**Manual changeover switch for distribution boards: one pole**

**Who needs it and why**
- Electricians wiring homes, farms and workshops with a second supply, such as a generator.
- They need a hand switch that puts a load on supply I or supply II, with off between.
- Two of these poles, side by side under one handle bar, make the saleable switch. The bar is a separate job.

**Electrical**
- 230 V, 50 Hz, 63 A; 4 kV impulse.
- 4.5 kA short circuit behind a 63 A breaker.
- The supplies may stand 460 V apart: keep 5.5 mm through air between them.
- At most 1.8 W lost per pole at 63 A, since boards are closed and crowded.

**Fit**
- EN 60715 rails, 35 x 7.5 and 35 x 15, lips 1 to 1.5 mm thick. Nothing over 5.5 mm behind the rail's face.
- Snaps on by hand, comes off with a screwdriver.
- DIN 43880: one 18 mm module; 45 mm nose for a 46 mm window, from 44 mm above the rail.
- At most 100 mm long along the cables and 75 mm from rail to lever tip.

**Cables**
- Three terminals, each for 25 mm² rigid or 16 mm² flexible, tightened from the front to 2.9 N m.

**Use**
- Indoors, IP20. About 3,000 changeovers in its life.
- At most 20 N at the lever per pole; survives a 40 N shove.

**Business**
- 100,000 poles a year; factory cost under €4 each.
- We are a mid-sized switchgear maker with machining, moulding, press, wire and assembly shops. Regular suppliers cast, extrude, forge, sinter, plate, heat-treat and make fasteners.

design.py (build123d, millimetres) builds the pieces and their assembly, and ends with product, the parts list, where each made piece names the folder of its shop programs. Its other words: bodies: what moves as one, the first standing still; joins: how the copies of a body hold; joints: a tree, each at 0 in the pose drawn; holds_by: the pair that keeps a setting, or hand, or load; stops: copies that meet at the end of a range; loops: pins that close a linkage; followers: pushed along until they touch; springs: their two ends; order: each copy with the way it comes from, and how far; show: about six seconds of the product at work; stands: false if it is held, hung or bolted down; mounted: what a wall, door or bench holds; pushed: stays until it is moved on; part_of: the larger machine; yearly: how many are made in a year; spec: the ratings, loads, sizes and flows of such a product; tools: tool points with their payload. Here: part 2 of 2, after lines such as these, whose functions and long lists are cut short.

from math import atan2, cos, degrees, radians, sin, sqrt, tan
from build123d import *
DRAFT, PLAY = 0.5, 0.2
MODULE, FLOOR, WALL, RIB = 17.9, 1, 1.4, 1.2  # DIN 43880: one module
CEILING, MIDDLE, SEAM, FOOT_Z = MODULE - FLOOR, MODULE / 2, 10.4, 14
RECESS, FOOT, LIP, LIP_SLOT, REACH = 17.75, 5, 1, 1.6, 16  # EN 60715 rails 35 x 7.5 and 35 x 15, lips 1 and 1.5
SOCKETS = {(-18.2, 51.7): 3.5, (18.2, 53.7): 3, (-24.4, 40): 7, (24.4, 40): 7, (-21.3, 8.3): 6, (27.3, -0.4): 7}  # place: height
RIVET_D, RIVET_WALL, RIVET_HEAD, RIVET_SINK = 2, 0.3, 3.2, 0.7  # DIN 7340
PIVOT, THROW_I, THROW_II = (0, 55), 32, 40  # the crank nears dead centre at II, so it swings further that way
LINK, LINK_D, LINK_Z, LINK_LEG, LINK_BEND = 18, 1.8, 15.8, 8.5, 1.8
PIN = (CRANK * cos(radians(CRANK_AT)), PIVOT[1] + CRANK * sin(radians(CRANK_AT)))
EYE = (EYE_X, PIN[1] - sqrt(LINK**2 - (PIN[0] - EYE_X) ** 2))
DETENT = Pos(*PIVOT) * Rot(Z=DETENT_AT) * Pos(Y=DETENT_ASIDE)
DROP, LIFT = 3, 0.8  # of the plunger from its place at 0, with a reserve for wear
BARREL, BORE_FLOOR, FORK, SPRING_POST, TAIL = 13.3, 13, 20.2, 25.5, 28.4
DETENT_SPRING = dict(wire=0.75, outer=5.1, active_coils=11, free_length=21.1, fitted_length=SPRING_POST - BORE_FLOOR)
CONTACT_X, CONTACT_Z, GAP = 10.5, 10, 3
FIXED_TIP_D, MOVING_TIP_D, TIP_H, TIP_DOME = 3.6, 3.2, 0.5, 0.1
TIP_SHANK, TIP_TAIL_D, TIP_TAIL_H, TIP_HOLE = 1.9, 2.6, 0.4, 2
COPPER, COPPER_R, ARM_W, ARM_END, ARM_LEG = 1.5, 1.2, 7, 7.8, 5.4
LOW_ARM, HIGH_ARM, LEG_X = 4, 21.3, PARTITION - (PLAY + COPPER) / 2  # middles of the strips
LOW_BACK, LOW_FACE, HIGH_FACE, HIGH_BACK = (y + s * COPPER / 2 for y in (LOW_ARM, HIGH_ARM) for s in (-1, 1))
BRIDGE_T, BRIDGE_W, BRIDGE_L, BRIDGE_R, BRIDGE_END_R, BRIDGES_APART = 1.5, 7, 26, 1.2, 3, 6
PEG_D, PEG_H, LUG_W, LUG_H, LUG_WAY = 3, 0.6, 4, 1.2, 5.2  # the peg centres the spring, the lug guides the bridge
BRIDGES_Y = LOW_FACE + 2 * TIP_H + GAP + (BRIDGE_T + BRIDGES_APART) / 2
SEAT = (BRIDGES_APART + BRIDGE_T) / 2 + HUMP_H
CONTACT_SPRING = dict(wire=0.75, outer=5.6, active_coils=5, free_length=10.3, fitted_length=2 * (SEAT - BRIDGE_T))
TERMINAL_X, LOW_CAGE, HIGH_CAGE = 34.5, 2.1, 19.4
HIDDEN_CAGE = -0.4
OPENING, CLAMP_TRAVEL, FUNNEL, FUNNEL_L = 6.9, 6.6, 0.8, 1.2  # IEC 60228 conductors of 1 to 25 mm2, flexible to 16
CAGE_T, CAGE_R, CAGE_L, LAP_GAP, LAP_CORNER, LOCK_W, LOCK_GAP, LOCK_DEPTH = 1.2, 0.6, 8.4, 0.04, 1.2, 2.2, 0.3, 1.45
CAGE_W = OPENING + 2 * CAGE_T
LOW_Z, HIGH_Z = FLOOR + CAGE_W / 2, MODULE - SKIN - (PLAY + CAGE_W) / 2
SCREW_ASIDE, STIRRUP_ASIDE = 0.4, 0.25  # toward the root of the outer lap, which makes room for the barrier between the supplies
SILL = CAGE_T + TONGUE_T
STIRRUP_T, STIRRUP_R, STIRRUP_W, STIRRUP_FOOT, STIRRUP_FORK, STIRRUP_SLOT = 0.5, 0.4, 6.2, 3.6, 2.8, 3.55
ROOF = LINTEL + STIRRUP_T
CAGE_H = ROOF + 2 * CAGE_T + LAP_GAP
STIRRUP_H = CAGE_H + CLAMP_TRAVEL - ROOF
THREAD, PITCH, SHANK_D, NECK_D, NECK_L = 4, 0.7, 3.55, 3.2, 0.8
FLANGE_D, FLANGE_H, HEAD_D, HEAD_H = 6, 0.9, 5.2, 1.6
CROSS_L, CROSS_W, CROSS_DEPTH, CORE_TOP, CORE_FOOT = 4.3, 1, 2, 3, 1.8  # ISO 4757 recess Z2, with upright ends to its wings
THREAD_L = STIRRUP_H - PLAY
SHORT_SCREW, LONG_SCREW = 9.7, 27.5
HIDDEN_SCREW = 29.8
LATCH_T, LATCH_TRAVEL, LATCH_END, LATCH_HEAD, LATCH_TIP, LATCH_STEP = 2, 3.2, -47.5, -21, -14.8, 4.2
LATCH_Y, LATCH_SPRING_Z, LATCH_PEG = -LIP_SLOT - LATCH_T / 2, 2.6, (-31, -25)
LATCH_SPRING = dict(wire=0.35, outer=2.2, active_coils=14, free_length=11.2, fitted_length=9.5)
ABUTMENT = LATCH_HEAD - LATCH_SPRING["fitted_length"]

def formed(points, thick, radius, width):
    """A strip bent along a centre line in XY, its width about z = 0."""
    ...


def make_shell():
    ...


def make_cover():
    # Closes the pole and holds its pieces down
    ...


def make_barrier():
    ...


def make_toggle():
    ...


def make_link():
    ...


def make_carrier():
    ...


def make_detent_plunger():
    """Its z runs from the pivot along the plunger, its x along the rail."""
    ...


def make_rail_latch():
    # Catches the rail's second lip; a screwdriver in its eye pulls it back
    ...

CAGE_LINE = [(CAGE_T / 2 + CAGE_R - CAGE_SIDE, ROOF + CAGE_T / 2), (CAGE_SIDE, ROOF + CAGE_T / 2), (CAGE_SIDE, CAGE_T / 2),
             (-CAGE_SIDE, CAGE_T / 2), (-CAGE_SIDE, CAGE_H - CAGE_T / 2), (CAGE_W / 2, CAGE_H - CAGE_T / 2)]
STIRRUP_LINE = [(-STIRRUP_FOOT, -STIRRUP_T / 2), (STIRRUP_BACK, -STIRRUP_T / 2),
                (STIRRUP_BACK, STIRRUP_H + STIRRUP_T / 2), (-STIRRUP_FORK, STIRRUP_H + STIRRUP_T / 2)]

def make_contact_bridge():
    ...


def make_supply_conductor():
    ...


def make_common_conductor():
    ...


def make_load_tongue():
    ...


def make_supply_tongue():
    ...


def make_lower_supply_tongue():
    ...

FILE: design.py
def make_terminal_cage():
    with BuildPart() as cage:
        add(formed(CAGE_LINE, CAGE_T, CAGE_R, CAGE_L))
        chamfer(cage.edges().filter_by(Axis.Y).group_by(Axis.Y)[-1], LAP_CORNER)
        with Locations((-CAGE_W / 2, ROOF)):  # the inner roof's tab locks in a window of the lap
            with Locations((0, -LOCK_GAP)):
                Box(LOCK_DEPTH, 3, LOCK_W + 2 * LOCK_GAP, align=(Align.MIN, Align.MIN, Align.CENTER), mode=Mode.SUBTRACT)
            Box(2, CAGE_T, LOCK_W, align=(Align.MIN, Align.MIN, Align.CENTER))
        with Locations(Plane.XZ.offset(-CAGE_H) * Pos(-SCREW_ASIDE, 0)):  # tapped through both laps, without a drawn collar
            Hole(THREAD / 2, 3)
    return cage.part


def make_stirrup():
    """Its foot presses the cable, its back shuts the entry above it, its fork rides on the screw's neck."""
    with BuildPart() as stirrup:
        add(formed(STIRRUP_LINE, STIRRUP_T, STIRRUP_R, STIRRUP_W))
        with BuildSketch(Plane.XZ.offset(-STIRRUP_H)):
            with Locations((-2, 0)):
                SlotCenterToCenter(4, STIRRUP_SLOT)
        extrude(amount=-STIRRUP_T, mode=Mode.SUBTRACT)
    return stirrup.part


def screw(length):
    steps = [(THREAD, THREAD_L), (NECK_D, THREAD_L + NECK_L), (SHANK_D, length), (FLANGE_D, length + FLANGE_H), (HEAD_D, length + FLANGE_H + HEAD_H)]
    with BuildPart() as part:
        for (d, end), start in zip(steps, [0] + [z for _, z in steps]):
            with BuildSketch(Plane.XY.offset(start)):
                Circle(d / 2)
            extrude(amount=end - start)
        rims = part.edges().filter_by(GeomType.CIRCLE)
        fillet(rims.group_by(SortBy.RADIUS)[-1] + rims.group_by(Axis.Z)[-1], 0.3)
        with BuildSketch(Plane.XY.offset(steps[-1][1])):
            Rectangle(CROSS_L, CROSS_W)
            Rectangle(CROSS_W, CROSS_L)
        extrude(amount=-CROSS_DEPTH, mode=Mode.SUBTRACT)
        with Locations((0, 0, steps[-1][1] - CROSS_DEPTH / 2)):
            Cone(CORE_FOOT / 2, CORE_TOP / 2, CROSS_DEPTH, mode=Mode.SUBTRACT)
    return part.part


def make_long_screw():
    return screw(LONG_SCREW)


def make_short_screw():
    return screw(SHORT_SCREW)


def make_lower_supply_screw():
    return screw(HIDDEN_SCREW)


def tip(head_d, grip, tail_d=TIP_TAIL_D, tail_h=TIP_TAIL_H):
    # A domed contact rivet; its shank swells to fill the hole
    rim = (head_d / 2, TIP_H - TIP_DOME)
    with BuildPart() as rivet:
        with BuildSketch(Plane.XZ):
            with BuildLine():
                Polyline((0, TIP_H), (0, 0), (head_d / 2, 0), rim)
                TangentArc((0, TIP_H), rim, tangent=(1, 0))
            make_face()
        revolve()
        for d, z, length in ((TIP_SHANK, 0, grip), (tail_d, -grip, tail_h)):
            with BuildSketch(Plane.XY.offset(z)):
                Circle(d / 2)
            extrude(amount=-length)
    return rivet.part


def make_fixed_contact():
    return tip(FIXED_TIP_D, COPPER)


def make_moving_contact():
    return tip(MOVING_TIP_D, BRIDGE_T)


def make_case_rivet():
    grip = MODULE - 2 * RIVET_SINK
    with BuildPart() as rivet:
        Cylinder(RIVET_D / 2, grip)
        with Locations(*[(0, 0, s * (grip + RIVET_WALL) / 2) for s in (-1, 1)]):
            Cylinder(RIVET_HEAD / 2, RIVET_WALL)
        Hole(RIVET_D / 2 - RIVET_WALL)
    return rivet.part


def coil(spring):
    with BuildPart() as tube:
        Cylinder(spring["outer"] / 2, spring["fitted_length"], align=(Align.CENTER, Align.CENTER, Align.MIN))
        Hole(spring["outer"] / 2 - spring["wire"])
    return tube.part


def make_contact_spring():
    return coil(CONTACT_SPRING)


def make_detent_spring():
    return coil(DETENT_SPRING)


def make_latch_spring():
    return coil(LATCH_SPRING)


# Places. The terminals are load, supply I and, under the barrier, supply II
TERMINALS = [Pos(TERMINAL_X, LOW_CAGE, LOW_Z), Pos(-TERMINAL_X, HIGH_CAGE, HIGH_Z) * Rot(Y=180), Pos(-TERMINAL_X, HIDDEN_CAGE, LOW_Z) * Rot(Y=180)]
LAP_WAYS = (-1, -1, 1)
CAGES = [place * Rot(Y=90 * s) for place, s in zip(TERMINALS, LAP_WAYS)]
FEET, SCREWS = ([place * Pos(0, ROOF, s * aside) for place, s in zip(TERMINALS, LAP_WAYS)] for aside in (STIRRUP_ASIDE, SCREW_ASIDE))
HIGH_TONGUE = TERMINALS[1] * Pos(Y=CAGE_T + SILL) * Rot(X=180)
COMMON = Pos(0, LOW_ARM, CONTACT_Z)
ARMS = [Pos(0, HIGH_ARM, CONTACT_Z) * Rot(Z=180), COMMON * Rot(Y=180)]
BRIDGES = [Pos(0, BRIDGES_Y, CONTACT_Z) * Rot(Z=a) * Pos(Y=BRIDGES_APART / 2) for a in (0, 180)]
FACES = [Pos(0, HIGH_FACE, CONTACT_Z) * Rot(X=90), Pos(0, LOW_FACE, CONTACT_Z) * Rot(X=-90)]
PLUNGER = Pos(Z=MIDDLE) * DETENT * Rot(Y=90)
DETENT_WAY = tuple(PLUNGER.z_axis.direction)
UPRIGHT = Rot(X=-90)

if __name__ == "__main__":
    bridge, arm, cage, stirrup = make_contact_bridge(), make_supply_conductor(), make_terminal_cage(), make_stirrup()
    fixed_tip, moving_tip, case_rivet = make_fixed_contact(), make_moving_contact(), make_case_rivet()
    assembly = Compound(children=[
        Location() * make_shell(),  # Shell-1
        Location() * make_cover(),  # Cover-1
        Location() * make_barrier(),  # Barrier-1
        Pos(*PIVOT) * make_toggle(),  # Toggle-1
        Pos(*EYE, LINK_Z) * Rot(Z=degrees(atan2(PIN[1] - EYE[1], PIN[0] - EYE[0]))) * make_link(),  # Link-1
        Location() * make_carrier(),  # Carrier-1
        PLUNGER * make_detent_plunger(),  # Detent plunger-1
        PLUNGER * Pos(Z=BORE_FLOOR) * make_detent_spring(),  # Detent spring-1
        *[place * bridge for place in BRIDGES],  # Contact bridge
        Pos(0, BRIDGES_Y - SEAT + BRIDGE_T, CONTACT_Z) * UPRIGHT * make_contact_spring(),  # Contact spring-1
        *[place * Pos(x, BRIDGE_T / 2) * UPRIGHT * moving_tip for place in BRIDGES for x in (-CONTACT_X, CONTACT_X)],  # Moving contact
        *[place * Pos(X=x) * fixed_tip for place in FACES for x in (-CONTACT_X, CONTACT_X)],  # Fixed contact
        COMMON * make_common_conductor(),  # Common conductor-1
        *[place * arm for place in ARMS],  # Supply conductor
        TERMINALS[0] * make_load_tongue(),  # Load tongue-1
        HIGH_TONGUE * make_supply_tongue(),  # Supply tongue-1
        TERMINALS[2] * make_lower_supply_tongue(),  # Lower supply tongue-1
        *[place * cage for place in CAGES],  # Terminal cage
        *[place * stirrup for place in FEET],  # Stirrup
        SCREWS[0] * UPRIGHT * make_long_screw(),  # Long screw-1
        SCREWS[1] * UPRIGHT * make_short_screw(),  # Short screw-1
        SCREWS[2] * UPRIGHT * make_lower_supply_screw(),  # Lower supply screw-1
        Pos(Y=-LIP_SLOT) * Rot(X=90) * make_rail_latch(),  # Rail latch-1
        Pos(ABUTMENT, LATCH_Y, LATCH_SPRING_Z) * Rot(Y=90) * make_latch_spring(),  # Latch spring-1
        *[Pos(*at, MIDDLE) * case_rivet for at in SOCKETS],  # Case rivet
    ])


def made(name, material, finish, **more):
    return name, {"folder": name.lower().replace(" ", "_"), "material": material, "finish": finish, **more}


def thread(male, start, end):
    return [{"male": male, "d": THREAD, "pitch": PITCH, "from": start, "to": end}]


def put(*copies, way=(0, 0, 1), travel=22):
    return {"put": list(copies), "from": way, "travel": travel}


def on_plunger(length):
    return tuple((PLUNGER * Pos(Z=length)).position)


def terminal_set(n, strip, tongue_copy, tips):
    """A conductor with its tips, its tongue and the clamp that slips over this."""
    name, screw_copy = CLAMPS[n - 1]
    out = (1 if n == 1 else -1, 0, 0)
    clamp = [{"put": [f"Terminal cage-{n}"]}, put(screw_copy, way=Y), put(f"Stirrup-{n}", way=out)]  # the screw is turned in
    return [{"group": f"{name} clamp", "steps": clamp},
            {"group": name, "steps": [{"put": [strip]}, *[put(f"Fixed contact-{k}", way=(0, 1 if k > 2 else -1, 0), travel=6) for k in tips],
                                      put(tongue_copy, way=out), put(f"@{name} clamp", way=out)]}, put(f"@{name}")]


X, Y, Z = (1, 0, 0), (0, 1, 0), (0, 0, 1)
GREY, PALE = "#b4b7b1 plastic", "#c3c6c3 plastic"
CLAMPS = [("load", "Long screw-1"), ("supply I", "Short screw-1"), ("supply II", "Lower supply screw-1")]
SCREW_TURN = 360 * CLAMP_TRAVEL / PITCH
SIDES = [("upper bridge", 1, 1), ("lower bridge", 2, -1)]

product = {
    "name": "DIN rail changeover switch I-0-II, 63 A, one pole",
    "yearly": 100000,
    "pieces": dict([
        made("Shell", "PA6-GF30 V0", GREY), made("Cover", "PA6-GF30 V0", "clear"), made("Barrier", "PA6 V0", GREY),
        made("Toggle", "PA6-GF30 V0", PALE), made("Carrier", "PBT-GF30 V0", PALE),
        made("Detent plunger", "acetal (POM)", "#6b4f26 plastic"), made("Rail latch", "acetal (POM)", GREY),
        made("Link", "cold-heading steel C10C", "zinc steel"),
        *[made(f"{name} spring", "spring steel", "blackened steel") for name in ("Detent", "Contact", "Latch")],
        made("Contact bridge", "copper ETP", "copper"),
        *[made(f"{name} contact", "silver contact AgNi", "silver", set=True) for name in ("Moving", "Fixed")],
        *[made(name, "copper ETP", "copper") for name in ("Common conductor", "Supply conductor", "Load tongue", "Supply tongue", "Lower supply tongue")],
        made("Terminal cage", "steel DC01", "zinc steel", threads=thread(False, (-SCREW_ASIDE, CAGE_H, 0), (-SCREW_ASIDE, ROOF, 0))),
        made("Stirrup", "steel DC01", "zinc steel"),
        *[made(f"{name} screw", "bolt steel 23MnB4", "zinc steel", threads=thread(True, (0, 0, 0), (0, 0, THREAD_L))) for name in ("Long", "Short", "Lower supply")],
        ("Case rivet", {"bought": "tubular rivet 2 x 0.3 x 18, DIN 7340 A", "material": "brass", "finish": "nickel", "grams": 0.25})]),
    "bodies": {
        "case": ["Shell-1"], "toggle": ["Toggle-1"], "link": ["Link-1"], "carrier": ["Carrier-1", "Contact spring-1"],
        "plunger": ["Detent plunger-1"], "latch": ["Rail latch-1"],
        **{name: [f"Contact bridge-{n}", f"Moving contact-{2 * n - 1}", f"Moving contact-{2 * n}"] for name, n, _ in SIDES},
        **{f"{name} screw": [copy] for name, copy in CLAMPS},
        **{f"{name} stirrup": [f"Stirrup-{n}"] for n, (name, _) in enumerate(CLAMPS, 1)}},
    "joins": [
        *[[f"Moving contact-{n}", f"Contact bridge-{(n + 1) // 2}", "stake"] for n in range(1, 5)],
        *[[f"Fixed contact-{2 * n - 1}", f"Supply conductor-{n}", "stake"] for n in (1, 2)],
        *[[f"Fixed contact-{n}", "Common conductor-1", "stake"] for n in (2, 4)],
        ["Supply tongue-1", "Supply conductor-1", "weld"], ["Lower supply tongue-1", "Supply conductor-2", "weld"],  # resistance-welded laps
        ["Load tongue-1", "Common conductor-1", "weld"],
        *[[f"Case rivet-{n + 1}", half, "stake"] for n in range(len(SOCKETS)) for half in ("Shell-1", "Cover-1")]],  # rolled over under the shell
    "joints": [
        {"name": "toggle", "type": "hinge", "on": "case", "moves": "toggle", "at": (*PIVOT, MIDDLE), "axis": Z, "range": [-THROW_II, THROW_I], "holds_by": ["Detent plunger-1", "Toggle-1"]},
        {"name": "link", "type": "hinge", "on": "toggle", "moves": "link", "at": (*PIN, CONTACT_Z), "axis": Z},
        {"name": "carrier", "type": "slide", "on": "case", "moves": "carrier", "at": (0, BRIDGES_Y, MIDDLE), "axis": Y, "range": [-4.2, 4.6]},
        {"name": "plunger", "type": "slide", "on": "case", "moves": "plunger", "at": on_plunger(FORK), "axis": DETENT_WAY, "range": [-DROP, LIFT]},
        {"name": "latch", "type": "slide", "on": "case", "moves": "latch", "at": (LATCH_HEAD, LATCH_Y, LOW_Z), "axis": (-1, 0, 0), "range": [0, LATCH_TRAVEL]},
        *[{"name": name, "type": "slide", "on": "carrier", "moves": name, "at": (0, BRIDGES_Y + s * SEAT, CONTACT_Z), "axis": (0, -s, 0), "range": [0, 2]}
          for name, _, s in SIDES],  # with new tips they lift 1.3 and 1.2 off their seats
        *[{"name": f"{name} screw", "type": "screw", "on": "case", "moves": f"{name} screw", "at": tuple(place.position + (0, CAGE_T, 0)), "axis": (0, -1, 0), "pitch": PITCH, "range": [0, SCREW_TURN]}
          for (name, _), place in zip(CLAMPS, SCREWS)],
        *[{"name": f"{name} stirrup", "type": "slide", "on": "case", "moves": f"{name} stirrup", "at": tuple(place.position), "axis": (0, -1, 0), "range": [0, CLAMP_TRAVEL]}
          for (name, _), place in zip(CLAMPS, FEET)]],
    "loops": [{"between": ["link", "carrier"], "at": (*EYE, CONTACT_Z), "axis": Z}],
    "followers": [
        {"joint": "plunger", "between": ["Detent plunger-1", "Toggle-1"], "toward": -1},
        *[{"joint": name, "between": [f"Moving contact-{n + 1}", f"Fixed contact-{2 * n}"], "toward": -1} for name, n, _ in SIDES],
        *[{"joint": f"{name} stirrup", "between": [f"Stirrup-{n}", copy], "pushed": True} for n, (name, copy) in enumerate(CLAMPS, 1)]],
    "stops": [
        *[{"joint": "toggle", "at": at, "between": ["Toggle-1", "Shell-1"]} for at in (-THROW_II, THROW_I)],
        *[{"joint": "latch", "at": at, "between": ["Rail latch-1", "Cover-1"]} for at in (0, LATCH_TRAVEL)],
        *[{"joint": f"{name} screw", "at": at, "between": [f"Stirrup-{n}", f"Terminal cage-{n}"]} for n, (name, _) in enumerate(CLAMPS, 1) for at in (0, SCREW_TURN)]],
    "springs": [
        {"copy": "Contact spring-1", "from": ["lower bridge", (0, BRIDGES_Y - SEAT + BRIDGE_T, CONTACT_Z)], "to": ["upper bridge", (0, BRIDGES_Y + SEAT - BRIDGE_T, CONTACT_Z)]},
        {"copy": "Detent spring-1", "from": ["plunger", on_plunger(BORE_FLOOR)], "to": ["case", on_plunger(SPRING_POST)]},
        {"copy": "Latch spring-1", "from": ["case", (ABUTMENT, LATCH_Y, LATCH_SPRING_Z)], "to": ["latch", (LATCH_HEAD, LATCH_Y, LATCH_SPRING_Z)]}],
    "order": [  # the three springs go in squeezed, and a fixture holds the plunger back for the toggle, the latch for the cover
        {"put": ["Shell-1"]},
        *terminal_set(1, "Common conductor-1", "Load tongue-1", (2, 4)),
        *terminal_set(3, "Supply conductor-2", "Lower supply tongue-1", (3,)),
        put("Barrier-1"),
        *terminal_set(2, "Supply conductor-1", "Supply tongue-1", (1,)),
        *[{"group": name, "steps": [{"put": [f"Contact bridge-{n}"]}, put(f"Moving contact-{2 * n - 1}", f"Moving contact-{2 * n}", way=(0, s, 0))]} for name, n, s in SIDES],
        {"group": "carrier", "steps": [{"put": ["Carrier-1"]}, *[{"put": [f"@{name}"], "path": [(0, s * (LUG_WAY / 2 - SEAT - PLAY), 0), (BRIDGE_L, 0, 0)]} for name, _, s in SIDES], put("Contact spring-1")]},
        put("@carrier"),
        {"group": "detent", "steps": [{"put": ["Detent plunger-1"]}, put("Detent spring-1", way=DETENT_WAY)]},
        put("@detent"), put("Toggle-1"), put("Link-1"), put("Latch spring-1"), put("Rail latch-1", way=X, travel=30.5), put("Cover-1"),
        put(*[f"Case rivet-{n + 1}" for n in range(len(SOCKETS))])],
    "show": [{"move": {"toggle": THROW_I}, "seconds": 1}, {"move": {"toggle": 0}, "seconds": 1}, {"move": {"toggle": -THROW_II}, "seconds": 1}, {"move": {"toggle": 0}, "seconds": 1},
             {"move": {"load screw": 1800, "supply I screw": 1800, "latch": LATCH_TRAVEL}, "seconds": 1.2}, {"move": {"load screw": 0, "supply I screw": 0, "latch": 0}, "seconds": 1.2}],
    "stands": False, "mounted": ["Shell-1"], "part_of": "two-pole changeover switch",
    "spec": {"volts": 230, "amps": 63, "hz": 50, "ka": 4.5, "bil_kv": 4, "watts_lost": 1.8, "ip": 20, "size": [90, 78, MODULE], "grams": 78,
             "mates": [["Shell-1", "DIN foot"]],
             "swap": {"pull": Y, "grip": "Shell-1", "release": "latch", "live": False, "tools": True},
             "loads": [{"joint": "toggle", "newtons": 40}, {"joint": "load screw", "newton_metres": 2.9}],
             "work": [{"drive": "toggle", "by": "finger", "out": "carrier", "travel": 8.8}]},
}
